# Robot arm for machine tending: 16 kg, 1.6 m

## Who and why
- Metalworking firms that load machines and pallets in two shifts. Their own fitters run and repair the arms.
- They need a floor-mounted six-axis industrial robot arm.

## Targets
- Payload 16 kg, its centre up to 100 mm ahead of the tool flange and 50 mm off its axis. Shock load at the flange: 470 N.
- Reach 1.6 m from the vertical axis to the wrist centre.
- Travel, base to flange: ±150°, 180°, 220°, ±160°, ±100°, ±300°.
- Speed, in the same order: 130, 95, 150, 280, 280, 400°/s.
- Repeatability ±0.15 mm.
- Mass up to 220 kg, for the fitters' hoists.
- With the wrist straight and level, the arm enters a 200 mm square opening 600 mm deep.

## Fits to
- Existing floor plates: four M16 on a 256 mm square.
- Grippers to ISO 9409-1-40-4-M6.
- A separate cabinet with six 200 V servo drives and 24 V; its cables end at the arm's foot.
- Tool supply on the arm: two air lines at 6 bar and six signal wires.

## Environment and safety
- 0 to 45 °C, dust and coolant mist, no jets.
- ISO 10218-1. No axis may drop when power fails.
- A runaway of the three large axes at full speed and load is caught, and small spare parts put the arm back to work.

## Repair
- Any motor can be changed with the arm on its plate.
- Axes are re-zeroed without measuring equipment.
- Grease is renewed without dismantling.

## Volume and maker
- 300 a year.
- The maker machines, cuts and bends sheet, welds, paints and assembles. It buys castings, forgings, mouldings, heat treatment, gear finishing, electronics and drive components from the trade.

The designer's answer:

**What the load asks of the shoulder**

The shoulder decides this arm. I set its axis 160 mm ahead of the vertical axis, then a 680 mm lower arm, a 130 mm offset at the elbow and 765 mm to the wrist centre. Stretched out, that is 160 + 680 + √(130² + 765²) = 1,616 mm. The flange lies 112 mm further on, so a load 100 mm ahead of it hangs 1.67 m from the shoulder: 157 N × 1.67 m = 262 Nm. With my estimated link masses the total comes to about 750 Nm.

A balancer would relieve the drive, but it is one more wearing part for the fitters. A size 80 cycloidal reducer carries 800 Nm, so I leave the balancer out and keep weight away from the wrist.

The elbow motor could sit at the shoulder and work through a parallel linkage. Such a linkage folds flat within 180°, and the brief wants 220°. So the elbow motor rides on the elbow, on its own axis.

The wrist motors could sit at the wrist. A 60-frame motor is 125 mm long. Beside the 79 mm gap that the hand needs, that makes 204 mm before any cheek or reducer, and the opening is 200 mm. All three therefore stand behind the elbow, where they also pull against the forearm's weight.

**Motors and ratios**

Axis 1 has a 2 kW motor standing 93 mm off centre. Gears of 27 and 97 teeth drive a hollow 32.5:1 reducer, 117:1 in all. A motor on the axis would save the gears, but then the harness would have to go round the outside through 300° of turning. At 145°/s this motor runs at 2,820 rpm.

Axis 2 has the same motor through 161:1. It runs 2,950 rpm at 110°/s. Lifting against 750 Nm takes 750 / 161 / 0.8 = 5.8 Nm of its 6.4 Nm. Axis 3 has 1 kW through 105:1 for 170°/s, and carries about 270 of its 340 Nm.

The wrist motors are 400 W each. The load's centre lies up to 218 mm from axis 5, so axes 4 and 5 see 157 N × 0.218 m = 34 Nm plus the hand, against 70 and 44 Nm rated. Axis 6 sees 8 of 25 Nm. Strain-wave reducers of 50, 80 and 50:1 suit these torques; axis 4 has a 36:64 gear pair in front. The speeds are 320, 320 and 450°/s. Every motor has a spring-applied brake.

**Two drives through one forearm**

Motor 5 turns a 20 mm hollow shaft by a belt, and motor 6 turns a 10 mm shaft inside it. Between its front bearing and the coupling the inner shaft would span about 720 mm and whirl near 2,300 rpm, yet it turns at 3,750. Two needle bearings inside the hollow shaft, 489 mm apart, raise that to about 5,100 rpm.

In the fork, mitre gears turn both drives sideways. A toothed belt under one cover takes axis 5 to its reducer. Three spur gears under the other cover and a last mitre pair take axis 6 through the pivot. Three identical cross shafts in three identical cartridges do this, so the fitters stock one set. Over both covers the wrist is 2 × (60 + 0.4 + 21) = 163 mm wide and 124 mm high.

**Castings where the shape is hollow**

At 300 a year, patterns and sand cores pay their way in shape: these links are hollow, with bosses, ribs and cable ways. The base is grey iron. The turret and lower arm are ductile iron, because aluminium in the same section would bend more than twice as far. The lower arm has 9 mm walls and bows outward, to 128 mm from the middle plane, to pass the elbow box at 82 mm.

Elbow, forearm and fork are A356-T6, since their weight acts on long levers. The forearm tube is 91 mm outside and 75 mm inside. The 470 N shock has a lever of 685 mm to its rear end: 322 Nm / 39,800 mm³ = 8 MPa. Stiffness sets this section, not strength. Casting asks for draft, rounded inside corners and stock on the seats; the seats are then milled or turned.

The tilting housing is milled from a block, as it is small and nearly all seats. The box behind the elbow is 1.5 mm sheet, laser cut and bent. Short shafts and rings are turned; the two long shafts are sawn from drawn stock and ground. The made spur gears are hobbed, case-hardened and sent out for honing to grade 6, because the pinion of axis 4 runs at 13 m/s. Motors, reducers, mitre gears, belts, bearings and seals are bought.

**Catching a runaway**

On axis 1 a finger under the turret meets a 22 mm pin just past 170°. The pin is mild steel, so it gives before the castings do. Its plastic moment is 22³/6 × 345 MPa = 0.61 kNm, and over the 33 mm lever it bends at 19 kN. The drive's peak of 1,200 Nm puts only 8 kN on it. The stretched, loaded arm carries about 370 J at full speed, which alone bends the pin some 35°. A runaway drive keeps pushing, so it becomes 35° / (1 − 8/19) = 60°, where the finger may ride over the pin. The pin must be thicker. At 26 mm it would bend only 28°, but it would push with 31 kN on the finger, on the boss in the base and on the main bearing of reducer 1; its size has to be worked out against the strength of all three. After a crash the fitter renews it.

On axes 2 and 3, steel blocks on the lower arm carry polyurethane pads, which meet cast noses 2° past the working range.

**Harness, assembly and repair**

The harness rises through a lined tube on axis 1. It first makes one turn in a smooth pan in the base, so 170° spreads over 610 mm: 279° per metre. That needs cable made for torsion. At shoulder and elbow it loops outside, tied to brackets.

Assembly goes from the floor up. Reducer 1 is bolted under the turret and both go on the base; then come the tube and motor 1, the lower arm, the elbow and the forearm. The wrist is built on the bench and slides in with both long shafts. The wrist motors are plugged before the box slides on.

Motors 1 to 3 stand in the open. For motors 4 to 6 the box draws off backward and the lead carrier behind them is unscrewed; motor 4 comes out with its pinion on. A pin through two reamed holes zeroes axes 1 to 5; on axis 6 two notches are lined up. Every gear room has a grease inlet and an outlet.

**Check against the brief**

- Payload: to be tested. By calculation the other drives hold it, but for axis 2 this isn't shown: it has only about 50 Nm in hand, on estimated masses. Its moment has to be worked out from the drawn parts; above 800 Nm the arm needs lighter links, a larger reducer or the balancer.
- Shock load of 470 N: met in the forearm tube at 8 MPa, against a yield point of about 165 MPa; the whole arm is to be tested.
- Reach: met, 1,616 mm.
- Travel: met, ±170°, 200°, 250°, ±180°, ±120°, ±360°.
- Speed: met by motor speed and ratio, 145, 110, 170, 320, 320 and 450°/s.
- Repeatability: to be tested. The gear play at axis 1 alone is 0.16 mm at 72.75 mm radius; divided by 32.5 it gives ±0.06 mm at full reach.
- Mass: about 200 kg by estimate; to be weighed.
- Opening: met. The wrist is 163 × 124 mm, the joint behind it 128 mm across, and 685 mm go in before the forearm widens to its 164 mm bell.
- Floor plate, gripper face and cabinet: met, with four 18 mm holes for M16 on a 256 mm square, four M6 on a 40 mm circle in the face of a 50 mm spigot, and two inlets at the base for the cabinet's cables.
- Tool supply: met, two hoses with couplings for 10 bar and six wires, but it ends on the side of the elbow box. The user leads it along the forearm.
- Temperature, dust and mist: missed at the plugs in the elbow box, the rest to be tested. The gear rooms are sealed; the elbow box only shields its motors and their plugs. Those plugs, and the one behind the tool's signal socket, are unsealed types, and must give way to sealed ones.
- ISO 10218-1: to be assessed on the finished machine with its cabinet.
- Power failure: brakes on all six axes; holding to be tested.
- Runaway: missed on axis 1, where the sums say that the pin gives first, but bends too far; to be tested on all three axes, there with the thicker pin. The elbow's aluminium nose may keep a slight set at one corner of its root. It is part of the elbow housing, which is no small spare part, so the root must be made thick enough to spring back.
- Motor change: met, with the arm propped, since each brake sits in its motor. If the prop slips the arm falls, so the manual has the fitters also hang it in a sling from their hoist, which can lift the whole arm. Zeroing: met. Regreasing: met for the gear rooms, missed at the reducers of axes 4 and 6, which are sealed units without grease holes. Both must become units with grease holes, led to plugs outside; whether these fit the same seats has to be settled with their maker.
- Two shifts: harness life in torsion is to be tested, and the life of the reducers worked out from the duty cycle. The harness is one piece, and its plugs at the base and at motors 1 to 3 are fitted after threading, so changing it is a slow repair.

The model that follows still has the 22 mm stop pin, the sealed reducers, the thin root of the elbow's nose and the unsealed plugs. All four hold up its release, the reducers because other seats would change the castings; so does the open sum for axis 2.

design.py (build123d, millimetres) builds the pieces and their assembly, and ends with product, the parts list, where each made piece names the folder of its shop programs. Its other words: bodies: what moves as one, the first standing still; joins: how the copies of a body hold; joints: a tree, each at 0 in the pose drawn; flexible: thin and springy; couples: gears, screws, belts and cables; order: each copy with the way it comes from, and how far; show: about six seconds of the product at work; stands: false if it is held, hung or bolted down; mounted: what a wall, door or bench holds; yearly: how many are made in a year; spec: the ratings, loads, sizes and flows of such a product; drives: what moves each axis; tools: tool points with their payload; harnesses: wires and cables with their ends, holds and runs, cut to length. Part 1 of 5:

FILE: design.py
"""Six-axis industrial robot arm, 16 kg at 1.6 m. It reaches toward -x; its motors face -y."""

import math
from collections import defaultdict, namedtuple
from functools import cache

from build123d import *


# ---- Axes and pose
SHOULDER_X, SHOULDER_Z = -160, 412
ARM_LENGTH, ELBOW_OFFSET, FOREARM_LENGTH, FLANGE_REACH = 680, 130, 765, 112  # the wrist centre reaches 1616
LEAN, DROOP, ROLL, TILT = 13, 22.5, -13, 25
BACK_2, FORWARD_2, UP_3, DOWN_3, OVERRUN = 60, 140, 170, 80, 2  # from the upright lower arm and the forearm square to it; the buffers touch so many degrees later

# ---- Base
FOOT, FOOT_CORNER, FOOT_T, ANCHOR_PITCH, ANCHOR_D = 324, 36, 20, 256, 18
CONE_LOW_D, CONE_HIGH_D, CONE_TOP, NECK_D, NECK_INSIDE, NECK_TOP, BASE_WALL = 296, 252, 188, 239, 227, 256, 12
DECK_LOW, DECK_SEAT, DECK_TOP = 182, 198, 202
INLET_X, INLET_W, INLET_TOP, INLET_Z = 185, 184, 186, 102
WINDOW_W, WINDOW_H, PANEL_W, PANEL_H, PANEL_T = 144, 116, 176, 148, 4
BOTTOM_D, BOTTOM_END, BOTTOM_W, BOTTOM_DEPTH, BOTTOM_T = 304, 176, 174, 5, 1.5  # recess of the bottom cover
PAN_D, PAN_H, PAN_T, PAN_DRAFT, PAN_CORNER, PAN_END, PAN_SCREWS = 252, 50, 2, 3, 16, 80, [(70, -70), (70, 0)]  # the harness loop of axis 1 glides in this pan
STOP_X, STOP_D, STOP_H, STOP_DEPTH, STOP_BOSS_TOP, STOP_SLEEVE_D, STOP_SLEEVE_H = 150, 22, 42, 48, 208, 30, 24
STOP_BOSS_W, STOP_BOSS_END, STOP_BOSS_LOW, STOP_PAD_H = 100, 180, 148, 3  # the boss joins the neck, and goes on under the roof of the connector box
ZERO_D, ZERO_1_AT = 10, (145, -30)  # a pin through two reamed holes zeroes each of axes 1 to 3
TUBE_D, TUBE_BORE, TUBE_FLANGE_D, TUBE_FLANGE_T, TUBE_PCD, TUBE_TOP, TUBE_NOSE, TUBE_NOSE_BORE = 50, 46, 78, 5, 65, 317, 5, 44
LINER_BORE, LINER_MOUTH, LINER_FLARE, LINER_BEND, LINER_EAR_T, LINER_PCD = 43, 22, 8.5, 35, 4, 68

# ---- Turret
DISC_D, DISC_LOW, DISC_TOP = 262, 258, 318
PAD_W, PAD_TOP, MOTOR_1_Y = 136, 337, -93
DRUM_D, DRUM_MOTOR_Y, DRUM_SEAT_Y = 204, -22, 55
RIB_Y, RIB_WEB_Y, CHEEK_Y = 28, 42, 52
RIB = [(-118, 300), (98, 300), (94, 385, 45), (-110, 496), (-125, 480)]
RIB_POCKET = [(-45, 322, 6), (72, 322, 6), (70, 372, 28), (-45, 435, 10)]
CHIN = [(-95, 262), (-95, 340), (-232, 342), (-165, 282, 40), (-130, 262)]
CHIN_POCKET = [(-150, 284, 4), (-150, 308, 4), (-215, 326), (-215, 284)]
RIB_HOLE, RIB_HOLE_D = (2, 374), 48
WEB_HOLE, TAIL_NOSE = (55, 346), 5  # a spare thread in the rib's web; the tail lug's end hangs down
LUG_R, LUG_D, EYE_R, EYE_D = 114, 28, 113, 38  # zero lug and lifting eye, from axis 2
CASE_1_Z, GEAR_ROOM_D, GEAR_ROOM_TOP, GEAR_1_Z = 268, 156, 304, 286

# ---- Lower arm: z along it from axis 2
HEAD_LOW_R, HEAD_HIGH_R, WAIST_R, ARM_EDGE, ARM_WALL, ARM_CROWN = 88, 70, 2250, 10, 9, 2.4
ARM_BOW = [(-100, 99, 160), (0, 99, 178), (110, 104, 198), (220, 117, 213), (330, 126, 220), (440, 128, 218), (550, 123, 206), (660, 120, 191), (770, 120, 175)]  # z, inner y, outer y
ARM_LOW_Y, ARM_HIGH_Y, PILOT_DEPTH = 95, 116, 4
SUMP_D, SUMP_DEPTH, OUTLET_BOSS_D, OUTLET_BOSS_H = 42, 5, 22, 3  # the grease gathers in the middle of each reducer seat
RECESS_LOW_D, RECESS_LOW_Y, RECESS_HIGH_D, RECESS_HIGH_Y = 138, 118, 110, 134
NOTCH_W, NOTCH_LOW_Y, NOTCH_LOW_Z, NOTCH_HIGH_Y, NOTCH_HIGH_Z = 48, 188, 104, 194, 592  # seats of the cable brackets
Block = namedtuple("Block", "r angle zero screws dowel")  # zero hole: radius and degrees off the middle; screws and second dowel: degrees off the middle
SHOULDER_BLOCK, ELBOW_BLOCK = Block(112, 36, (LUG_R, 0), (-12.5, 12.5), 6.5), Block(93, 42, (95, 14), (-15, 3), -6)  # stop blocks
BLOCK_D, BLOCK_H, BUFFER_H, BUFFER_T = 22, 32, 28, 30
LABEL_W, LABEL_H, LABEL_Y, LABEL_Z = 64, 54, 210, (177, 534)  # flat pads on the outer face

# ---- Elbow: origin on axis 3, x back along the forearm
NOSE_X, NOSE_R, CASE_FRONT, CASE_BACK, PLATE_X, PLATE_T = -70, 80, -22, 35, 38, 14
ELBOW_DISC_D, ELBOW_DISC_Y, ELBOW_SEAT_Y, MOTOR_3_Y = 166, 50, 80, 33
GEAR_CASE = [(-57, 57), (0, 56), (77, 57.5), (77, 228.5, 8), (0, 230), (-82, 228.5, 8), (-82, 162, 6), (-57, 154, 6)]  # y, z
GUSSET = [(-66, 0), (35, 60), (35, 224), (5, 224), (-25, 140, 30), (-66, 110)]  # x, z
BOX_HALF, BOX_LOW, BOX_TOP, BOX_BACK, BOX_T, BOX_BEVEL, BOX_BEVEL_Z, BOX_EAR_Z = 82, 54, 230, 285, 1.5, 50, 120, 160
HOOD_FRONT, HOOD_BACK, HOOD_W, HOOD_H = 88, 186, 56, 28
WRIST_MOTOR_R, WRIST_MOTOR_ANGLE, BRACKET_LOW, BRACKET_HIGH, SLIDE_T, SLIDE_TRAVEL = 75, 56, 26, 68, 10, 4
GEAR_4_X, GEAR_4_ROOM, PINION_4_ROOM, PILOT_RING_H = 20, 104, 60, 9

# ---- Forearm: radius, distance forward of axis 3
BELL_START, BELL_SEAT, BELL_SCREW_SEAT, CUFF_SCREW_SEAT, FOREARM_END = 72, 95, 168, 492, 520
FOREARM_SKIN = [(82, BELL_START), (82, 112, 60), (71, 150, 60), (45.5, 192, 30), (45.5, 466, 15), (64, 494, 10), (64, FOREARM_END)]
FOREARM_CORE = [(44, BELL_START), (44, 150), (37.5, 185), (37.5, FOREARM_END)]
CUFF_PCD, CUFF_PILOT, BELL_PAIR = 106, 80, 13  # the bell's screws stand in pairs, so many degrees apart
ZERO_4_R, ZERO_4_D, BELL_LUG_R, BELL_LUG_W = 91, 20, 102, 32  # zero lugs of axis 4, and the lug under the bell

# ---- Wrist: origin on axis 5, x back
BELT_R, GEAR_R, WAIST_X, WAIST_HALF, ROOT_X, ROOT_HALF, FORK_HALF, SLOT_HALF = 57, 62, 64, 49, 182, 57, 60, 39.5
CROTCH = [(-80, -70), (87, -70), (57.6, -18), (57, 0), (57.6, 18), (87, 70), (-80, 70)]
FORK_END = FOREARM_LENGTH - FOREARM_END
COVER_H, COVER_CROWN_R, COVER_WALL, COVER_RIM, COVER_SEAT, GASKET_T, GASKET_SET = 21, 145, 4, 11, 5, 0.5, 0.4
BELT_DOME_X, GEAR_DOME_X = 4, -32
CROSS_5_X, CROSS_6_X, BEVEL_BACK = 140, 82, 31  # cross shafts and the bevels' mounting distance
CARTRIDGE_D, CARTRIDGE_FLANGE_D, CARTRIDGE_PCD, CARTRIDGE_IN, CARTRIDGE_SEAT, CARTRIDGE_OUT = 40, 58, 49, 26, 52, 56
SHAFT_D, SHAFT_IN, SHAFT_OUT, COLLAR_D, COLLAR_IN, COLLAR_OUT, WHEEL_IN, WHEEL_OUT = 10, 14, 71.5, 13, 37, 46, 61, 72
BEVEL_KEY_Z, WHEEL_KEY_Z, SMALL_KEY = 24, 66, 10
HOLLOW_D, HOLLOW_BORE, HOLLOW_END, CENTRAL_END = 20, 13, 73, 87
SEAL_SLEEVE_D, SEAL_SLEEVE_LENGTH = 25, 80  # on the hollow shaft, through the gear room of axis 4
SPINDLE_NECK, SPINDLE_D, SPINDLE_BORE, SPINDLE_SOCKET, SPINDLE_END = 16, 25, 11, 69, 94  # front end of the hollow shaft, from its bevel's apex
NEEDLE_D, NEEDLE_W, NEEDLE_DEPTHS = 14, 14, (112, 42)  # the central shaft's bearings in the hollow shaft, from its front and its rear end
NEEDLE_SEAT_D = 13.98  # 14 N6, the seat of an ISO 3245 drawn cup in steel
ZERO_5_D, DOWEL_5_PCD, DOWEL_5_D, DOWEL_5_DEPTH, PORT_5_R = 4, 38, 6, 7, 34  # zero pin, dowel holes and grease hole of reducer 5
HAND_R, HAND_HALF, HAND_FRONT, NOSE_W, OUTPUT_6 = 46, 38, 58, 74, 94
FLANGE_D, FLANGE_T, FLANGE_PCD = 66, 12, 57
TOOL_SPIGOT, TOOL_RECESS, TOOL_PCD = 50, 25, 40  # ISO 9409-1-40-4-M6

# ---- Drives: module, teeth, face width
Gear = namedtuple("Gear", "m z width")
PINION_1, GEAR_1, PINION_4, GEAR_4, WRIST_GEAR = Gear(1.5, 27, 16), Gear(1.5, 97, 14), Gear(1.5, 36, 14), Gear(1.5, 64, 12), Gear(1, 41, 11)
BEVEL_M, BEVEL_5_Z, BEVEL_6_Z, BEVEL_FACE, BACKLASH = 1.5, 24, 20, 6, 0.08
GEAR_GRADE = 6  # ISO 1328: the spur gears run at up to 13 m/s, so their flanks are honed after hardening
BELT_PITCH, BELT_W, PULLEY_Z, PULLEY_W, PULLEY_HUB, ELBOW_BELT_Z = 5, 9, 24, 13, 7, 8  # HTD 5M
ROLLER_X, ROLLER_LOW, ROLLER_THROW = 110, 2.8, 3.5  # tension roller of the wrist belt, at the middle of its throw
KEYS = {10: (3, 1.8, 1.4), 14: (5, 3, 2.3), 19: (6, 3.5, 2.8), 22: (6, 3.5, 2.8)}  # DIN 6885, by shaft: width, depth in shaft and in hub
FLAT_W, FLAT_DEPTH = 6, 0.5  # under set screws
Motor = namedtuple("Motor", "frame body length pilot pcd screw flange shaft reach key bolt")
BIG, MIDDLE, SMALL = Motor(130, 218, 262, 110, 145, 8, 14, 22, 45, 25, 25), Motor(80, 168, 204, 70, 90, 6, 10, 19, 35, 20, 20), Motor(60, 103, 125, 50, 70, 5, 8, 14, 30, 20, 16)
Cycloid = namedtuple("Cycloid", "flange thick body below above pcd count screw carrier face out_pcd out_count out_screw bore")
REDUCER_1 = Cycloid(222, 18, 191, 8, 62, 208, 8, 8, 176, 70, 140, 9, 10, 66)
REDUCER_2 = Cycloid(190, 23, 158, 22, 36, 175, 16, 8, 146, 44, 106, 12, 10, 25)
REDUCER_3 = Cycloid(159, 18, 132, 18, 32, 147, 16, 6, 120, 40, 84, 12, 8, 21)
Wave = namedtuple("Wave", "flange thick body below above pcd count screw output face out_pcd out_count out_screw bore")
REDUCER_4 = Wave(147, 11, 115, 32.5, 20, 132, 12, 5, 114, 25, 104, 12, 5, 44)
REDUCER_5 = Wave(93, 5, 72, 13, 5, 84, 12, 3, 56, -25, 30, 6, 5, 13)
REDUCER_6 = Wave(NOSE_W, 34, 56, 8, 34, 82, 4, 5, 64, OUTPUT_6 - HAND_FRONT, FLANGE_PCD, 8, 3, 13)
INPUT_4_END, INPUT_4_D, INPUT_4_PCD, INPUT_1_D, INPUT_1_PCD = 39.5, 54, 45, 64, 78
INPUT_2_LENGTH, INPUT_3_LENGTH = 65, 40  # beyond the motor's shaft
RATIO = {1: 32.5, 2: 161, 3: 105, 4: 50, 5: 80, 6: 50}  # of the reducers alone

# ---- Standard parts
PITCH = {3: 0.5, 4: 0.7, 5: 0.8, 6: 1, 8: 1.25, 10: 1.5, 12: 1.75}
CLEAR = {3: 3.4, 4: 4.5, 5: 5.5, 6: 6.6, 8: 9, 10: 11, 12: 13}
CAP_HEAD = {3: (5.5, 2.5), 4: (7, 3), 5: (8.5, 4), 6: (10, 5), 8: (13, 6), 10: (16, 8), 12: (18, 10)}  # ISO 4762: head, key
WASHERS = {5: (5.3, 10, 1), 6: (6.4, 12, 1.6)}  # ISO 7089
BEARINGS = {"6900": (10, 22, 6), "6000": (10, 26, 8), "6004": (20, 42, 12), "6804": (20, 32, 7), "6808": (40, 52, 7), "6702": (15, 21, 4)}
SEALS = {"13x22": (13, 22, 5), "25x32": (25, 32, 5), "25x35": (25, 35, 7), "40x52": (40, 52, 5), "50x65": (50, 65, 8)}  # lip seals: shaft, outside, width
SEALS |= {u: (u.carrier, u.carrier + 8, 6) for u in (REDUCER_1, REDUCER_2, REDUCER_3)}  # between case and carrier; the reducer's maker fits them
SHAFT_CLIPS = {10: (9.6, 1.1, 1, 1.8)}  # DIN 471, by shaft: groove and its width, the ring's thickness and the width of its back
GLAND_W, GLAND_DEPTH = 2.65, 1.5  # for 2 mm O-rings round a spigot
RING_LEAD, RING_LEAD_ANGLE = 1, 30  # at the mouth of a bore that such a ring enters
EDGE_BREAK, LIP_LEADS = (0.3, 0.3), {25: (1.25, 2.5), 40: (0.7, 1.5), 50: (1.8, 5)}  # depth and length; DIN 3760 tapers by shaft, the 40 enters from the seal's back
LEAD_IN, SLIP, WIDE_SLIP, TIGHT = 0.5, 0.04, 0.1, 0.01  # chamfer at seats, the clearance that comes off a small and a large spigot, and the grip on a pressed bearing ring
BOND = 0.03  # play of a seat that takes retaining compound
BRACKET_T, CENTRE_SEAL, OUTPUT_5_SEAL = 4, 50, 46  # cable brackets; the circles inside the small O-rings
Clip = namedtuple("Clip", "d w t rubber screw reach end run arc")  # DIN 3016 rubber-lined P-clips: bundle, band, lining; screw and the legs' end from the bundle; the lining's straight and its arc
BIG_CLIP, SMALL_CLIP, CLIP_BEND, CLIP_GAP, CLIP_LIP = Clip(28, 15, 1, 1.8, 6, 25.5, 33, 10, 304), Clip(20, 12, 0.8, 1.5, 5, 18.8, 24.8, 8, 299), 1.5, 0.2, 0.8
BLEND, RIM_BREAK = 5, 0.5  # inside corners of castings; the open rims of their machined faces
DIAMOND_LAND, DIAMOND_FLANK, DIAMOND_PLAY = {6: 1, 10: 2}, 30, 0.02  # head of a diamond pin: it gives 0.05 or more each way on its relieved sides
PIN_GRIP, PIN_FLOAT = 0.02, 0.3  # interference of its r6 shank; its end play between the two pieces that shut it in
REAMING = {4: 0.2, 6: 0.2, 8: 0.2, 10: 0.2, NEEDLE_SEAT_D: 0.48, 22: 0.5}  # what the drill leaves in a reamed hole
BOARD_W, BOARD_H, BOARD_T, BOARD_HOLES, CELL_AT, CELL_PEGS = 100, 70, 1.6, (90, 60), (-26, 22), [(2.75, 6), (49.25, -6)]


# ======================================================================== Features
CUT = Mode.SUBTRACT
WAYS = {"+X": (1, 0, 0), "-X": (-1, 0, 0), "+Y": (0, 1, 0), "-Y": (0, -1, 0), "+Z": (0, 0, 1), "-Z": (0, 0, -1)}
Holes = namedtuple("Holes", "plane spots d depth kind sink", defaults=("drill", None))  # kind: drill, ream, tap, ream through, tap through; sink: counterbore (d, depth)
Bore = namedtuple("Bore", "plane steps sealed", defaults=(None,))  # steps: (diameter, depth below the plane), widest first; sealed: the diameter that an O-ring enters
Sheet = namedtuple("Sheet", "plane t outline cuts flanges", defaults=((), ()))  # cuts: (x, y, d) or an outline
Flange = namedtuple("Flange", "a b angle outline cuts", defaults=((),))  # outline: along the edge from a, and out from the end of the bend


def facing(way, x=0, y=0, z=0, turn=0):
    """The plane through a point that looks along an axis."""
    return turned_by(Plane((x, y, z), WAYS["+Y" if way[1] == "X" else "+X"], WAYS[way]), turn)


def turned_by(plane, turn=0, x=0, y=0):
    return Plane(plane.location * Pos(x, y) * Rot(0, 0, turn))


def polar(r, angle):
    return r * math.cos(math.radians(angle)), r * math.sin(math.radians(angle))


def ring(d, count, start=None):
    return [polar(d / 2, (180 / count if start is None else start) + 360 * k / count) for k in range(count)]


def grid(w, h, x=0, y=0):
    return [(x - w / 2, y - h / 2), (x + w / 2, y - h / 2), (x + w / 2, y + h / 2), (x - w / 2, y + h / 2)]


def oblong(w, h, r=0, x=0, y=0):
    return [(*p, r) for p in grid(w, h, x, y)]


def octagon(w, corner, r=0):
    a, b = w / 2, w / 2 - corner
    return [(x, y, r) for x, y in ((b, -a), (a, -b), (a, b), (b, a), (-b, a), (-a, b), (-a, -b), (-b, -a))]


def corners(points):
    """Each corner (x, y, radius) of an outline as the start, middle and end of its arc; a sharp one as one point."""
    out = []
    for before, here, after in zip(points[-1:] + points[:-1], points, points[1:] + points[:1]):
        p, r = Vector(*here[:2]), here[2] if len(here) > 2 else 0
        u, v = (Vector(*before[:2]) - p).normalized(), (Vector(*after[:2]) - p).normalized()
        half = math.acos(max(-1, min(1, u.dot(v)))) / 2
        out.append((p + u * (r / math.tan(half)), p + (u + v).normalized() * (r / math.sin(half) - r), p + v * (r / math.tan(half))) if r else (p,))
    return out


def sketch(points, plane=Plane.XY):
    arcs, edges = corners(list(points)), []
    for arc, following in zip(arcs, arcs[1:] + arcs[:1]):
        if len(arc) == 3:
            edges.append(Edge.make_three_point_arc(*arc))
        if (following[0] - arc[-1]).length > 1e-6:
            edges.append(Edge.make_line(arc[-1], following[0]))
    return Face(Wire(edges)).moved(plane.location)


def prism(plane, points, z0, z1, mode=Mode.ADD, taper=0):
    face = sketch(points, plane.offset(z0))
    way = plane.z_dir * math.copysign(1, z1 - z0)
    return extrude(face if face.normal_at().dot(way) > 0 else -face, abs(z1 - z0), taper=taper, mode=mode)


def across(points, y0, y1, mode=Mode.ADD):
    """An outline in x and z, extruded along y."""
    return prism(Plane.XZ, points, -y0, -y1, mode)


def lathe(profile, plane=Plane.XY, mode=Mode.ADD, arc=360):
    """A profile (radius, z, fillet) revolved about the plane's normal."""
    return revolve(sketch(profile, Plane(plane.origin, plane.x_dir, -plane.y_dir)), Axis(plane.origin, plane.z_dir), arc, mode=mode)


def rod(d, z0, z1, plane=Plane.XY, mode=Mode.ADD, spots=((0, 0),)):
    with BuildSketch(plane.offset(min(z0, z1))) as circles:
        with Locations(*spots):
            Circle(d / 2)
    return extrude(circles.sketch, abs(z1 - z0), mode=mode)


def sleeve(bore, d, z0, z1, c=0.3):
    """The profile of a ring with its outer edges broken."""
    return [(bore / 2, z0), (d / 2 - c, z0), (d / 2, z0 + c), (d / 2, z1 - c), (d / 2 - c, z1), (bore / 2, z1)]


def drill(*patterns):
    for h in patterns:
        rod(h.d, -h.depth, 0, h.plane, CUT, h.spots)
        if h.kind == "tap":
            rod(round(h.d - PITCH[h.d] + 0.01, 1), -h.depth - 3 * PITCH[h.d], 0, h.plane, CUT, h.spots)
        if h.kind == "ream":
            rod(h.d - REAMING[h.d], -h.depth - 1, 0, h.plane, CUT, h.spots)
        if h.sink:
            rod(h.sink[0], -h.sink[1], 0, h.plane, CUT, h.spots)


def bore(*bores):
    for plane, steps, sealed in bores:
        profile, top = [(0, 0)], 0
        for d, depth in steps:
            wide, long = (RING_LEAD, RING_LEAD / math.tan(math.radians(RING_LEAD_ANGLE))) if d == sealed else (LEAD_IN, LEAD_IN)
            mouth = [(d / 2 + wide, -top), (d / 2, -top - long)] if d == sealed or not top else [(d / 2, -top)]
            profile, top = profile + mouth + [(d / 2, -depth)], depth
        lathe(profile + [(0, -top)], plane, CUT)


def blend(part, r, *spots):
    """Rounds the inside corner that runs through each spot."""
    for spot in spots:
        fillet(part.edges().sort_by_distance(spot)[0], r)


def face_rim(part, plane):
    """The outer edge of the face that lies in a plane."""
    return part.faces().filter_by(plane).filter_by(lambda f: abs(plane.to_local_coords(f.center()).Z) < 0.01).sort_by(SortBy.AREA)[-1].outer_wire()


def hub_keyway(d, z0, z1):
    w, _, deep = KEYS[d]
    prism(Plane.XY, [(0, -w / 2), (d / 2 + deep, -w / 2), (d / 2 + deep, w / 2), (0, w / 2)], z0, z1, CUT)


def shaft_keyway(d, middle, length):
    w, deep, _ = KEYS[d]
    prism(facing("+X", d / 2, 0, middle), oblong(w, length, w / 2), 1, -deep, CUT)


def flat_seat(d, middle, turn=0):
    """The floor of a flat under a set screw."""
    return Plane(Rot(0, 0, turn) * facing("+Y", 0, d / 2 - FLAT_DEPTH, middle).location)


def shaft_flats(*seats):
    for seat in seats:
        prism(seat, oblong(HOLLOW_D, FLAT_W), 0, 2 * FLAT_DEPTH, CUT)


def outer_groove(d, z0, z1):
    lathe(grid(2, z1 - z0, d / 2 + 1, (z0 + z1) / 2), mode=CUT)


def half_tooth(m, z, r, backlash):
    """Half the angle that a 20 degree involute tooth covers at radius r."""
    involute, pressure = lambda a: math.tan(a) - a, math.radians(20)
    return (math.pi * m / 2 - backlash) / (m * z) + involute(pressure) - involute(math.acos(min(1, m * z / 2 * math.cos(pressure) / r)))


def teeth(gear, z0, over=0, mode=Mode.ADD):
    """A toothed disc with a tooth on +x."""
    root, tip, edges = gear.m * (gear.z / 2 - 1.25), gear.m * (gear.z / 2 + 1) + over, []
    radii = [root + (tip - root) * k / 5 for k in range(6)]
    flank = lambda k, side: [Vector(*polar(r, 360 * k / gear.z + side * math.degrees(half_tooth(gear.m, gear.z, r, BACKLASH))), z0) for r in radii]
    for k in range(gear.z):
        up, down = flank(k, -1), flank(k, 1)[::-1]
        edges += [Edge.make_spline(up), Edge.make_line(up[-1], down[0]), Edge.make_spline(down), Edge.make_line(down[-1], flank(k + 1, -1)[0])]
    extrude(Face(Wire(edges)), gear.width, dir=(0, 0, 1), mode=mode)


def tip_d(gear):
    return gear.m * (gear.z + 2)


def folded(sheet, *holes):
    """A sheet with its edge flanges, and the holes that are drilled after bending; every bend has an inside radius of one thickness."""
    t, panels = sheet.t, [(sheet.plane, sheet.outline, sheet.cuts)]
    with BuildPart() as part:
        for f in sheet.flanges:
            a, b = sheet.plane.from_local_coords(f.a), sheet.plane.from_local_coords(f.b)
            up, along = sheet.plane.z_dir, (b - a).normalized()
            hinge = Axis(a + up * (2 * t if f.angle > 0 else -t), along * math.copysign(1, -f.angle))
            revolve(Face(Wire.make_polygon([a, b, b + up * t, a + up * t])), hinge, abs(f.angle))
            swing = Axis((0, 0, 0), hinge.direction)
            panels.append((Plane(hinge.position + (a - hinge.position).rotate(swing, abs(f.angle)), along, -up.rotate(swing, abs(f.angle))).offset(-t), f.outline, f.cuts))
        for plane, outline, cuts in panels:
            prism(plane, outline, 0, t)
            for cut in cuts:
                prism(plane, cut, 0, t, CUT) if isinstance(cut, list) else rod(cut[2], 0, t, plane, CUT, [cut[:2]])
        drill(*holes)
    return part.part


def grease_port(plane, way):
    """The way that is drilled into a gear room, and the thread of its plug."""
    return [Holes(plane, [(0, 0)], 6, way), Holes(plane, [(0, 0)], 10, 12, "tap")]


def clip_height(clip):
    """From its seat to the middle of the bundle."""
    return clip.d / 2 + clip.rubber + clip.t


def clip_holes(plane, clip, *along):
    """The bundle runs along the plane's y."""
    return Holes(plane, [(clip.reach, y) for y in along], clip.screw, BRACKET_T, "tap through")


def motor_holes(plane, motor):
    return Holes(plane, ring(motor.pcd, 4), motor.screw, motor.bolt - motor.flange + 3, "tap")


# ======================================================================== Base
BASE_SEAT = Bore(facing("+Z", z=DECK_TOP), [(REDUCER_1.carrier, DECK_TOP - DECK_SEAT), (TUBE_D, DECK_TOP - DECK_LOW)])
BASE_BOLTS = Holes(facing("+Z", z=DECK_SEAT), ring(REDUCER_1.out_pcd, REDUCER_1.out_count), 11, DECK_SEAT - DECK_LOW)
ANCHORS = Holes(facing("-Z"), grid(ANCHOR_PITCH, ANCHOR_PITCH), ANCHOR_D, FOOT_T)
FOOT_DOWELS = Holes(facing("-Z"), [(-148, 85), (-148, -85), (85, 148), (85, -148)], 8, FOOT_T, "ream through")
TUBE_SCREWS = Holes(facing("-Z", z=DECK_LOW), ring(TUBE_PCD, 4), 5, 9, "tap")
PANEL_FACE, WINDOW = facing("+X", INLET_X, 0, INLET_Z), oblong(WINDOW_W, WINDOW_H, 12)
PANEL_SCREWS = Holes(PANEL_FACE, grid(PANEL_W - 14, PANEL_H - 14) + [(0, PANEL_H / 2 - 7), (0, 7 - PANEL_H / 2)], 5, 8, "tap")
STOP_SEAT = Holes(facing("+Z", STOP_X, 0, STOP_BOSS_TOP), [(0, 0)], STOP_D, STOP_DEPTH, "ream")
BASE_ZERO, STOP_PAD = Holes(facing("+Z", z=STOP_BOSS_TOP), [ZERO_1_AT], ZERO_D, 16, "ream"), oblong(44, STOP_BOSS_W - 6, 11, 6)
STOP_BOSS = [(105, -STOP_BOSS_W / 2), (STOP_BOSS_END, -STOP_BOSS_W / 2, 14), (STOP_BOSS_END, STOP_BOSS_W / 2, 14), (105, STOP_BOSS_W / 2), (118, 0)]
STOP_ROOT = oblong(58, 54, 24, STOP_X - 4)
DRAIN_R, DRAIN_ANGLE, DRAIN_Z = 49, -80, 190  # old grease leaves under reducer 1
DRAIN_WELL = Holes(BASE_BOLTS.plane, [polar(DRAIN_R, DRAIN_ANGLE)], 6, DECK_SEAT - DRAIN_Z)
OUTLET_1 = Holes(Plane(Rot(0, 0, DRAIN_ANGLE) * facing("+X", CONE_HIGH_D / 2 + 1, 0, DRAIN_Z).location), [(0, 0)], 10, 14, "tap")
DRAIN_WAY = Holes(OUTLET_1.plane, OUTLET_1.spots, 8.5, CONE_HIGH_D / 2 + 5 - DRAIN_R)
TUBE_SEAL_SEAT = Holes(TUBE_SCREWS.plane, [(0, 0)], CENTRE_SEAL + 6.5, 1.5)
EARTH_SCREW = Holes(TUBE_SCREWS.plane, [(62, -64)], 6, 11, "tap")
HANGER_SCREWS = Holes(facing("-Z", z=DECK_LOW), [(88, -22), (88, 0)], 6, 10, "tap")
BOTTOM_SCREWS, BOTTOM_TAB = Holes(facing("-Z", z=BOTTOM_DEPTH), ring(BOTTOM_D - 13, 4), 4, 9, "tap"), oblong(80, BOTTOM_W, 11, BOTTOM_END - 40)


def base_casting(stock=0):
    low, high = CONE_LOW_D / 2, CONE_HIGH_D / 2
    with BuildPart() as base:
        prism(Plane.XY, octagon(FOOT, FOOT_CORNER, 12), -stock, FOOT_T, taper=1.5)
        fillet(base.edges().group_by(Axis.Z)[-1], 4)
        lathe([(0, 10), (low + 9, 10), (low + 9, FOOT_T - 1), (low, FOOT_T + 5, 8), (high, CONE_TOP, 8), (NECK_D / 2 + 1, CONE_TOP + 10, 8), (NECK_D / 2 - 0.2, NECK_TOP), (NECK_INSIDE / 2, NECK_TOP),
               (NECK_INSIDE / 2 - 1.5, DECK_TOP - 2, 5), (97, DECK_TOP - 2), (96, DECK_TOP), *[(95, DECK_TOP + stock)] * bool(stock), (0, DECK_TOP + stock)])
        prism(Plane.XY, oblong(INLET_X - 60, INLET_W + 6, 8, INLET_X / 2 + 29), -stock, INLET_TOP, taper=1.1)  # connector box
        blend(base, BLEND, (INLET_X / 2, INLET_W / 2, INLET_Z), (INLET_X / 2, -INLET_W / 2, INLET_Z))
        prism(PANEL_FACE, oblong(PANEL_W, PANEL_H, 6), -14, stock)
        prism(Plane.XY, STOP_BOSS, INLET_TOP - 1, STOP_BOSS_TOP - STOP_PAD_H, taper=2)
        prism(STOP_SEAT.plane, STOP_PAD, -STOP_PAD_H, stock, taper=2)
        lathe([(0, -stock), (low - BASE_WALL + 3, -stock), (high - BASE_WALL, DECK_LOW + 2, 8), (100, DECK_LOW + 2), (99, DECK_LOW), *[(98, DECK_LOW - stock)] * bool(stock), (0, DECK_LOW - stock)], mode=CUT)
        prism(Plane.XY, oblong(INLET_X - 72, INLET_W - 2 * BASE_WALL + 4, 10, INLET_X / 2 + 22), -stock, INLET_TOP - 20, CUT, 1.5)
        prism(PANEL_FACE, WINDOW, stock, -22, CUT)
        prism(Plane.XY, STOP_ROOT, INLET_TOP - 19, STOP_BOSS_LOW, taper=3)
    return base.part


def make_base():
    with BuildPart() as base:
        add(base_casting())
        chamfer(face_rim(base, STOP_SEAT.plane).edges(), RIM_BREAK)
        rod(BOTTOM_D, 0, BOTTOM_DEPTH, mode=CUT)
        prism(Plane.XY, BOTTOM_TAB, 0, BOTTOM_DEPTH, CUT)
        bore(BASE_SEAT)
        drill(BASE_BOLTS, ANCHORS, FOOT_DOWELS, STOP_SEAT, BASE_ZERO, DRAIN_WELL, DRAIN_WAY, OUTLET_1, TUBE_SEAL_SEAT, TUBE_SCREWS, PANEL_SCREWS, EARTH_SCREW, HANGER_SCREWS, BOTTOM_SCREWS)
    return base.part


# ======================================================================== Turret
CASE_1_SEAT, MOTOR_1_SEAT = facing("-Z", z=CASE_1_Z), facing("+Z", 0, MOTOR_1_Y, PAD_TOP, 180)
CASE_2_SEAT, MOTOR_2_SEAT = facing("+Y", SHOULDER_X, DRUM_SEAT_Y, SHOULDER_Z), facing("-Y", SHOULDER_X, DRUM_MOTOR_Y, SHOULDER_Z)
TURRET_UNDERSIDE = Bore(facing("-Z", z=DISC_LOW), [(REDUCER_1.flange + 4, CASE_1_Z - DISC_LOW), (REDUCER_1.body, 20), (GEAR_ROOM_D, GEAR_ROOM_TOP - DISC_LOW), (65, GEAR_ROOM_TOP + 8 - DISC_LOW), (TUBE_D + 2, DISC_TOP + BLEND - DISC_LOW)])
MOTOR_1_BORE = Bore(MOTOR_1_SEAT, [(BIG.pilot, 7), (50, 60)])
CASE_2_BORE = Bore(CASE_2_SEAT, [(REDUCER_2.body, REDUCER_2.below + 2)])
MOTOR_2_BORE = Bore(MOTOR_2_SEAT, [(BIG.pilot, 7)])
CASE_1_SCREWS = Holes(CASE_1_SEAT, ring(REDUCER_1.pcd, REDUCER_1.count), 8, 15, "tap")
CASE_2_SCREWS = Holes(CASE_2_SEAT, ring(REDUCER_2.pcd, REDUCER_2.count), 8, 15, "tap")
MOTOR_1_SCREWS, MOTOR_2_SCREWS = motor_holes(MOTOR_1_SEAT, BIG), motor_holes(MOTOR_2_SEAT, BIG)
EYE_HOLE = Holes(facing("-Y", SHOULDER_X, DRUM_MOTOR_Y + 4, SHOULDER_Z + EYE_R), [(0, 0)], 20, 14 + BLEND)
TURRET_ZERO = Holes(facing("+Y", SHOULDER_X, CHEEK_Y, SHOULDER_Z + LUG_R), [(0, 0)], ZERO_D, 14, "ream through")
TAIL_HOLE = Holes(facing("+Z", z=286), [ZERO_1_AT], ZERO_D, 286 - DISC_LOW + TAIL_NOSE, "ream through")
TAIL_END = facing("+X", 159.5, -30, 272)
GUIDE_SCREWS = Holes(facing("+Y", RIB_HOLE[0], CHEEK_Y, 334), [(-20, 0), (20, 0)], 6, CHEEK_Y - RIB_WEB_Y, "tap through")
WEB_SCREW = Holes(facing("+Y", WEB_HOLE[0], CHEEK_Y, WEB_HOLE[1]), [(0, 0)], 4, CHEEK_Y - RIB_WEB_Y, "tap through")
POST_SCREWS = Holes(facing("+Z", 0, 0, DISC_TOP), [(-44, -6), (-44, 14)], 5, 8, "tap")
GREASE_1 = grease_port(facing("+X", PAD_W / 2, -134, 297), 56)
GREASE_2 = grease_port(facing("-X", SHOULDER_X - DRUM_D / 2, 8, SHOULDER_Z), 45)


def lug(reach, d, x=0, z=0):
    """An ear whose round end is centred at reach above x, z."""
    return [(x - d / 2 - 8, z + reach - 30), (x + d / 2 + 8, z + reach - 30), (x + d * 0.44, z + reach + d / 2, d / 2 - 1), (x - d * 0.44, z + reach + d / 2, d / 2 - 1)]


def stop_nose(block, r0, r1, a0, a1, x=0, z=0):
    """Fills the arc between a stop block at angle a0 and one at a1; its ends lie flat on their buffers."""
    def arc(r):
        clear = block.angle / 2 + OVERRUN + math.degrees(math.asin(BUFFER_T / r))
        return [polar(r, a0 + clear + (a1 - a0 - 2 * clear) * k / 3) for k in range(4)]

    return [(x + u, z + v) for u, v in arc(r1) + arc(r0)[::-1]]


def turret_casting(stock=0):
    r, deep, hole = DRUM_D / 2, DRUM_SEAT_Y - DRUM_MOTOR_Y, RIB_HOLE_D / 2
    with BuildPart() as turret:
        lathe([(0, DISC_LOW), (DISC_D / 2, DISC_LOW), (DISC_D / 2 - 1.5, DISC_TOP, 5), (0, DISC_TOP)])
        prism(Plane.XY, oblong(PAD_W, PAD_W - 2, 5, 0, MOTOR_1_Y - 1), DISC_LOW, PAD_TOP + stock, taper=1.1)
        fillet(turret.edges(Select.NEW), BLEND)
        prism(Plane.XY, oblong(56, 62, 4, 133, -30), DISC_LOW, 286, taper=2)  # tail lug with the zero hole of axis 1
        fillet(turret.edges(Select.NEW), BLEND)
        prism(Plane.XY, oblong(25, 62, 4, 148.5, -30), DISC_LOW, DISC_LOW - TAIL_NOSE, taper=10)
        prism(Plane.XY, oblong(40, 20, 4, -145), DISC_LOW, 232, taper=4)  # stop finger
        across([(-125, DISC_LOW), (-125, 290), (-172, 290), (-165, DISC_LOW)], -10, 10)
        across(CHIN, DRUM_MOTOR_Y + 8, CHEEK_Y - 4)
        for y in (12, 30):
            across(CHIN_POCKET, y, y + 10, CUT)
        with BuildPart() as rib:
            across(RIB, RIB_Y, CHEEK_Y)
            fillet(rib.edges().filter_by(Axis.Y, reverse=True), 4)
        across(RIB_POCKET, RIB_Y, RIB_WEB_Y, CUT)
        lathe([(0, RIB_Y), (hole + 4, RIB_Y), (hole + 4, RIB_WEB_Y), (hole, RIB_WEB_Y, 4), (hole, CHEEK_Y, 4), (hole + 4, CHEEK_Y), (0, CHEEK_Y)], facing("+Y", RIB_HOLE[0], 0, RIB_HOLE[1]), CUT)  # rounded for the harness
        lathe([(0, 4 - deep), (r, 4 - deep, 10), (r, -3, 4), (r - 6, -3), (r - 6, stock), (0, stock)], CASE_2_SEAT)
        prism(MOTOR_2_SEAT, oblong(BIG.frame + 2, BIG.frame + 2, 12), -8, stock)
        across(lug(EYE_R, EYE_D, SHOULDER_X, SHOULDER_Z), DRUM_MOTOR_Y + 4, DRUM_MOTOR_Y + 18)
        across(lug(LUG_R, LUG_D, SHOULDER_X, SHOULDER_Z), CHEEK_Y - 14, CHEEK_Y)
        for a0, a1 in ((-BACK_2, 90 - BACK_2), (90 + FORWARD_2, 180 + FORWARD_2)):  # noses that the lower arm's buffers meet past its range
            across(stop_nose(SHOULDER_BLOCK, r - 2, r + 25, a0, a1, SHOULDER_X, SHOULDER_Z), RIB_WEB_Y + 2, ARM_LOW_Y - 3)
        blend(turret, BLEND, (0, RIB_Y, DISC_TOP), (SHOULDER_X + r, RIB_Y, SHOULDER_Z), (RIB_POCKET[0][0], RIB_WEB_Y, RIB_HOLE[1]),
              (SHOULDER_X, DRUM_MOTOR_Y + 18, SHOULDER_Z + r), (SHOULDER_X, CHEEK_Y - 14, SHOULDER_Z + r))
        lathe([(0, -deep - stock), (42, -deep - stock), (42, 20 - deep), (70, 20 - deep, 8), (72, stock), (0, stock)], CASE_2_SEAT, CUT)  # grease room
        lathe([(0, DISC_LOW), (90, DISC_LOW), (89, DISC_LOW + 16, 4), (74, DISC_LOW + 16, 4), (73, GEAR_ROOM_TOP - 4, 5), (0, GEAR_ROOM_TOP - 4)], mode=CUT)
        lathe([(0, -56), (21, -56), (22, -45), (47, -45, 3), (48, stock), (0, stock)], MOTOR_1_SEAT, CUT)
    return turret.part


def make_turret():
    with BuildPart() as turret:
        add(turret_casting())
        prism(TAIL_END, oblong(70, 40), 0, 5, CUT)
        bore(TURRET_UNDERSIDE, MOTOR_1_BORE, CASE_2_BORE, MOTOR_2_BORE)
        drill(CASE_1_SCREWS, CASE_2_SCREWS, MOTOR_1_SCREWS, MOTOR_2_SCREWS, EYE_HOLE, TURRET_ZERO, TAIL_HOLE, GUIDE_SCREWS, WEB_SCREW, POST_SCREWS, *GREASE_1, *GREASE_2)
    return turret.part


# ======================================================================== Lower arm
ARM_SEATS = [Bore(facing("-Y", 0, ARM_LOW_Y, 0), [(REDUCER_2.carrier, PILOT_DEPTH)]), Bore(facing("-Y", 0, ARM_HIGH_Y, ARM_LENGTH), [(REDUCER_3.carrier, PILOT_DEPTH)])]
ARM_FLOORS = [facing("+Y", 0, RECESS_LOW_Y, 0), facing("+Y", 0, RECESS_HIGH_Y, ARM_LENGTH)]
ARM_BOLTS = [Holes(seat.plane.offset(-PILOT_DEPTH), ring(unit.out_pcd, unit.out_count), CLEAR[unit.out_screw], floor.origin.Y - seat.plane.origin.Y - PILOT_DEPTH) for seat, floor, unit in zip(ARM_SEATS, ARM_FLOORS, (REDUCER_2, REDUCER_3))]
BLOCKS = {SHOULDER_BLOCK: ARM_SEATS[0].plane, ELBOW_BLOCK: turned_by(ARM_SEATS[1].plane, 180)}  # each has its origin on its axis
BLOCK_SCREWS = {b: Holes(seat, [polar(b.r, 90 + a) for a in b.screws], 8, 15, "tap") for b, seat in BLOCKS.items()}
BLOCK_DOWELS = {b: Holes(seat, [polar(r, 90 + a) for r, a in (b.zero, (b.r, b.dowel))], ZERO_D, 11, "ream") for b, seat in BLOCKS.items()}
ARM_OUTLETS = [Holes(floor.offset(OUTLET_BOSS_H), [(0, 0)], 10, bolts.depth - SUMP_DEPTH + OUTLET_BOSS_H, "tap through") for floor, bolts in zip(ARM_FLOORS, ARM_BOLTS)]  # old grease leaves reducers 2 and 3 here
ARM_EARTH = EARTH_SCREW._replace(plane=ARM_FLOORS[0], spots=[(30, 0)])
NOTCH_SPOTS = [(-11, 0), (11, 0)]
NOTCH_SCREWS = [Holes(facing("+Y", 0, NOTCH_LOW_Y, NOTCH_LOW_Z - 14), NOTCH_SPOTS, 6, 10, "tap through"), Holes(facing("+Y", 0, NOTCH_HIGH_Y, NOTCH_HIGH_Z + 14, 180), NOTCH_SPOTS, 6, 10, "tap through")]
NOTCH = oblong(NOTCH_W, 60, 6, 0, 16)
RECESS_D = (RECESS_LOW_D, RECESS_HIGH_D)


def arm_body(wall=0):
    """Two round heads and a waist between them, bowed outward to clear the elbow box."""
    low, high = WAIST_R + HEAD_LOW_R, WAIST_R + HEAD_HIGH_R
    along = (low**2 - high**2 + ARM_LENGTH**2) / (2 * ARM_LENGTH)
    centre, top = Vector(math.sqrt(low**2 - along**2), along), Vector(0, ARM_LENGTH)
    a, b = centre * ((HEAD_LOW_R - wall) / low), top + (centre - top) * ((HEAD_HIGH_R - wall) / high)
    with BuildPart() as arm:
        for z, inner, outer in ARM_BOW:
            with BuildSketch(Plane.XY.offset(z)):
                with BuildLine():
                    near = Bezier((-100, inner + wall + ARM_CROWN), (0, inner + wall), (100, inner + wall + ARM_CROWN), weights=[1, 16, 1])  # draft to both sides
                    far = Bezier((100, outer - wall - ARM_CROWN), (0, outer - wall), (-100, outer - wall - ARM_CROWN), weights=[1, 16, 1])
                    Line(near @ 1, far @ 0)
                    Line(far @ 1, near @ 0)
                make_face()
        loft()
        with BuildSketch(Plane.XZ):
            with BuildLine():
                ThreePointArc((-a.X, a.Y), (0, wall - HEAD_LOW_R), a)
                ThreePointArc((-b.X, b.Y), (0, ARM_LENGTH + HEAD_HIGH_R - wall), b)
                for side in (1, -1):
                    ThreePointArc((side * a.X, a.Y), (side * (centre.X - WAIST_R - wall), along), (side * b.X, b.Y))
            make_face()
        extrude(amount=-300, mode=Mode.INTERSECT)
        fillet([e for e in arm.edges() if e.geom_type != GeomType.LINE], max(ARM_EDGE - wall, 5))
    return arm.part


@cache
def arm_room():
    """The cable way between the two recesses."""
    with BuildPart() as room:
        add(arm_body(ARM_WALL))
        prism(Plane.YZ, [(RECESS_LOW_Y + 6, 30), (240, 30), (240, ARM_LENGTH - 24), (RECESS_HIGH_Y + 6, ARM_LENGTH - 24), (RECESS_HIGH_Y + 6, 562), (100, 470), (100, 200), (RECESS_LOW_Y + 6, 135)], -100, 100, Mode.INTERSECT)
        for screws in NOTCH_SCREWS:
            prism(screws.plane, oblong(NOTCH_W + 14, 70, 8, 0, 12), -10, 20, CUT)
    return room.part


def arm_casting(stock=0):
    with BuildPart() as arm:
        add(arm_body())
        for seat, block in zip(ARM_SEATS, BLOCKS):
            rod(seat.steps[0][0] + 10, -16, stock, seat.plane)
            prism(BLOCKS[block], oblong(78, BLOCK_D + 6, 6, 0, block.r - 2), -16, stock)
            lathe([(0, stock), (SUMP_D / 2, stock), (SUMP_D / 2, -PILOT_DEPTH - SUMP_DEPTH, 3), (0, -PILOT_DEPTH - SUMP_DEPTH)], seat.plane, CUT)
        for z in LABEL_Z:
            prism(facing("+Y", 0, LABEL_Y, z), oblong(LABEL_W, LABEL_H, 3), -9, 0)
        for floor, d in zip(ARM_FLOORS, RECESS_D):
            lathe([(0, stock), (d / 2 - 4, stock), (d / 2 - 4, 4), (d / 2 - 1, 7), (d / 2 + 1, 110), (0, 110)], floor, CUT)
            rod(OUTLET_BOSS_D, 0, OUTLET_BOSS_H, floor)
        add(arm_room(), mode=CUT)
    return arm.part


def make_lower_arm():
    with BuildPart() as arm:
        add(arm_casting())
        bore(*ARM_SEATS)
        for screws in NOTCH_SCREWS:
            prism(screws.plane, NOTCH, 0, 20, CUT)
        drill(*ARM_BOLTS, *BLOCK_SCREWS.values(), *BLOCK_DOWELS.values(), *NOTCH_SCREWS, *ARM_OUTLETS, ARM_EARTH)
    return arm.part


# ======================================================================== Elbow housing
MOTOR_4_AT, MOTOR_5_AT = polar(WRIST_MOTOR_R, 180 - WRIST_MOTOR_ANGLE), polar(WRIST_MOTOR_R, WRIST_MOTOR_ANGLE)

CASE_3_SEAT, MOTOR_3_SEAT = facing("+Y", y=ELBOW_SEAT_Y), facing("-Y", y=MOTOR_3_Y)
CASE_4_SEAT, PLATE_SEAT = facing("-X", NOSE_X, 0, ELBOW_OFFSET), facing("+X", PLATE_X, 0, ELBOW_OFFSET)
PLATE_PAD = [(-56, -72), (26, -72), (76, -11), (76, 98, 8), (-81.5, 98, 7.5), (-81.5, 33), (-76, 30), (-76, -32, 5), (-56, -32, 3)]
PLATE_LEDGE, PLATE_LEDGE_W = [(15, 96, 6), (CASE_BACK, 96), (CASE_BACK, 166), (15, 166)], 20  # x, z: takes two of the plate's screws under the hump
DISC_RIM_R, DISC_RIM_START, DISC_RIM_ARC = ELBOW_DISC_D / 2 - 0.6, -112, 314  # the rim of this seat is broken, except behind the stop nose
ELBOW_STOP_R, ELBOW_STOP_Y, ELBOW_STOP_TOE = 118, 56, 185  # stop nose of axis 3: its outside, the underside of its foot, and the angle at which that ends in the disc
GATE_FLAT = oblong(90, 24, 11, 0, 111.5)  # where the gate is milled off
CASE_3_BORE = Bore(CASE_3_SEAT, [(REDUCER_3.body, REDUCER_3.below + 2), (40, ELBOW_SEAT_Y - MOTOR_3_Y)])
MOTOR_3_BORE = Bore(MOTOR_3_SEAT, [(MIDDLE.pilot, 5)])
CASE_4_BORE = Bore(CASE_4_SEAT, [(REDUCER_4.body, 34)])
PINION_4_BORE = Bore(turned_by(PLATE_SEAT, 0, *MOTOR_4_AT), [(PINION_4_ROOM, 26)])
CASE_3_SCREWS = Holes(CASE_3_SEAT, ring(REDUCER_3.pcd, REDUCER_3.count), 6, 14, "tap")
CASE_4_SCREWS = Holes(CASE_4_SEAT, ring(REDUCER_4.pcd, REDUCER_4.count), 5, 16, "tap")
MOTOR_3_SCREWS = motor_holes(MOTOR_3_SEAT, MIDDLE)
PLATE_SCREWS = Holes(PLATE_SEAT, [(-67, 22), (-67, -22), (-46, -58), (16, -63), (66, 4), (64, 84), (2, 86)], 6, 15, "tap")
CORNER_SCREW = Holes(PLATE_SEAT, [(-75, 92.5)], 4, 13, "tap")  # clamps the seat beyond motor 4
PLATE_DOWEL, PLATE_DIAMOND = Holes(PLATE_SEAT, [(-18, -63)], 6, 10, "ream"), Holes(PLATE_SEAT, [(64, 44)], 8, 10, "ream")
ELBOW_LUG_R, ELBOW_LUG_ANGLE = ELBOW_BLOCK.zero[0], ELBOW_BLOCK.zero[1] - 90
ELBOW_ZERO = Holes(facing("-Y", y=ELBOW_DISC_Y + 2), [polar(ELBOW_LUG_R, ELBOW_LUG_ANGLE)], ZERO_D, 14, "ream through")
NOSE_ZERO = Holes(facing("-X", NOSE_X + 4, 0, ELBOW_OFFSET, 180), [(0, ZERO_4_R)], 6, 10, "ream through")
SADDLE_SEAT = facing("+Y", 8, ELBOW_SEAT_Y, 160)
SADDLE_SCREWS = Holes(SADDLE_SEAT, [(0, -14), (0, 14)], 6, 12, "tap")
GREASE_3 = Holes(facing("-Y", y=ELBOW_DISC_Y), [(-12, -56)], 10, 10, "tap through")
HUMP_SIDE = facing("-Y", 17, -82)
GREASE_4 = [*grease_port(turned_by(HUMP_SIDE, 0, 0, 212), 22), Holes(HUMP_SIDE, [(0, 179)], 6, 16, "tap through"),  # inlet and vent at the pinion
            *grease_port(facing("+Y", 5, ELBOW_SEAT_Y - 2, 108), 36)]  # outlet


def elbow_casting(stock=0):
    r = ELBOW_DISC_D / 2
    with BuildPart() as elbow:
        prism(Plane.YZ, GEAR_CASE, CASE_FRONT, CASE_BACK)
        loft([sketch([(CASE_FRONT + draft, 40), (60, 40), (60, 231 - draft), (CASE_FRONT + draft, 231 - draft, 16)], Plane.XZ.offset(y)) for y, draft in ((-90, 1.7), (0, 0), (90, 1.7))], ruled=True, mode=Mode.INTERSECT)
        prism(Plane.YZ, [(-NOSE_R, 57, 3), (0, 55), (NOSE_R - 3, 57, 3), (NOSE_R - 3, ELBOW_OFFSET), (-NOSE_R, ELBOW_OFFSET)], NOSE_X + 1.5, CASE_FRONT + 2)
        rod(2 * NOSE_R - 0.4, NOSE_X - CASE_FRONT - 2, stock, CASE_4_SEAT)
        prism(facing("-Y", y=-57), [(CASE_FRONT - 1, 40), (4, 40), (4, 168), (CASE_FRONT - 1, 216)], 0, 33, CUT, -2)  # way for the leads of motor 3
        prism(facing("-Y", y=GEAR_CASE[0][0]), PLATE_LEDGE, 0, PLATE_LEDGE_W, taper=2)
        prism(PLATE_SEAT, PLATE_PAD, -5, stock)
        lathe([(0, ELBOW_DISC_Y - ELBOW_SEAT_Y), (r, ELBOW_DISC_Y - ELBOW_SEAT_Y, 5), (DISC_RIM_R, stock), (0, stock)], CASE_3_SEAT)
        across(GUSSET, ELBOW_DISC_Y + 2, ELBOW_SEAT_Y - 2)
        prism(SADDLE_SEAT, oblong(24, 52, 6), -6, stock)
        prism(MOTOR_3_SEAT, oblong(MIDDLE.frame + 6, MIDDLE.frame + 6, 8), -20, stock)
        fillet(elbow.edges(Select.NEW), BLEND)
        for angle, aside, start, end in ((45, 0, 50, r - 4), (-135, 0, 50, r - 4), (0, -38, 30, r - 16)):  # ribs from the motor seat to the rim
            rib = [(start, MOTOR_3_Y + 3), (end - 21, MOTOR_3_Y + 3), (end, ELBOW_DISC_Y + 1), (start, ELBOW_DISC_Y + 1)]
            prism(Plane(Rot(0, -angle, 0)), rib, aside - 4, aside + 4)
        prism(turned_by(ELBOW_ZERO.plane, ELBOW_LUG_ANGLE - 90), lug(ELBOW_LUG_R, LUG_D), 0, -14)
        prism(NOSE_ZERO.plane, lug(ZERO_4_R, ZERO_4_D), 0, -NOSE_ZERO.depth)
        foot, nose = (stop_nose(ELBOW_BLOCK, inside, ELBOW_STOP_R, UP_3 - 90, 270 - DOWN_3) for inside in (r - 8, r + 4))
        with BuildPart():  # stop nose of axis 3 on its foot, clear of the bell and its lugs
            across([*foot[:4], polar(r - 8, ELBOW_STOP_TOE), *foot[4:]], ELBOW_STOP_Y, ELBOW_SEAT_Y - 2)
            across(nose, ELBOW_SEAT_Y - 2, ARM_HIGH_Y - 3)
            rod(2 * FOREARM_SKIN[0][0] + 8, -1.5, 3, CASE_4_SEAT, CUT)
            rod(2 * BELL_LUG_R + 6, 3, 40, CASE_4_SEAT, CUT)
        blend(elbow, BLEND, *[((a[0] + b[0]) / 2, ELBOW_SEAT_Y - 2, (a[1] + b[1]) / 2) for a, b in ((nose[0], nose[-1]), nose[3:5])])  # under both buffers
        lathe([(0, -50 - stock), (16, -50 - stock), (17, -17), (62, -17, 4), (63, stock), (0, stock)], CASE_3_SEAT, CUT)
        rod(GEAR_4_ROOM, NOSE_X - PLATE_X - stock, stock, CASE_4_SEAT, CUT)
    return elbow.part


def make_elbow_housing():
    with BuildPart() as elbow:
        add(elbow_casting())
        chamfer(face_rim(elbow, CASE_4_SEAT).edges(), RIM_BREAK)
        lathe([(DISC_RIM_R - RIM_BREAK, 0), (DISC_RIM_R + RIM_BREAK, 0), (DISC_RIM_R + RIM_BREAK, -2 * RIM_BREAK)], turned_by(CASE_3_SEAT, DISC_RIM_START), CUT, DISC_RIM_ARC)
        prism(PLATE_SEAT, GATE_FLAT, 0, -52, CUT)
        bore(CASE_3_BORE, MOTOR_3_BORE, CASE_4_BORE, PINION_4_BORE)
        drill(CASE_3_SCREWS, CASE_4_SCREWS, MOTOR_3_SCREWS, PLATE_SCREWS, CORNER_SCREW, PLATE_DOWEL, PLATE_DIAMOND, ELBOW_ZERO, NOSE_ZERO, SADDLE_SCREWS, GREASE_3, *GREASE_4)
    return elbow.part


# ======================================================================== Forearm: z forward from axis 3
BELL_STEPS = [(REDUCER_4.flange + 5, BELL_SEAT - BELL_START - 3), (REDUCER_4.output, BELL_SEAT - BELL_START)]
CUFF_STEPS = [(CUFF_PILOT, 6)]
BELL_BOLTS = Holes(facing("+Z", z=BELL_SCREW_SEAT), [spot for side in (-1, 1) for spot in ring(REDUCER_4.out_pcd, 6, side * BELL_PAIR / 2)], 5.5, BELL_SCREW_SEAT - BELL_SEAT)
CUFF_BOLTS = Holes(facing("-Z", z=CUFF_SCREW_SEAT), ring(CUFF_PCD, 6, 0), 6.6, FOREARM_END - CUFF_SCREW_SEAT)
CUFF_DOWEL = Holes(facing("+Z", z=FOREARM_END), [(0, CUFF_PCD / 2)], 6, 12, "ream")
BELL_LUG_HOLES = Holes(facing("-Z", z=BELL_START + 3), [(0, ZERO_4_R), (0, -ZERO_4_R)], 6, 16, "ream through")
SCALLOP_ANGLES, SCALLOP_FLOOR = range(0, 360, 60), facing("+X", 45.6)
SCALLOP_SEATS = [oblong(28.5, 36, 3.2, 0, BELL_SCREW_SEAT + 18), oblong(19, 36, 3.2, 0, CUFF_SCREW_SEAT - 18)]


def forearm_casting(stock=0):
    longer = lambda rows: [(rows[0][0], BELL_START - stock), *rows[1:-1], (rows[-1][0], FOREARM_END + stock)]
    with BuildPart() as forearm:
        lathe(longer(FOREARM_SKIN) + longer(FOREARM_CORE)[::-1])
        prism(BELL_LUG_HOLES.plane, lug(ZERO_4_R, ZERO_4_D), 0, -12)
        prism(BELL_LUG_HOLES.plane, oblong(BELL_LUG_W, 30, 5, 0, 15 - BELL_LUG_R), 0, -BELL_LUG_HOLES.depth)
    return forearm.part
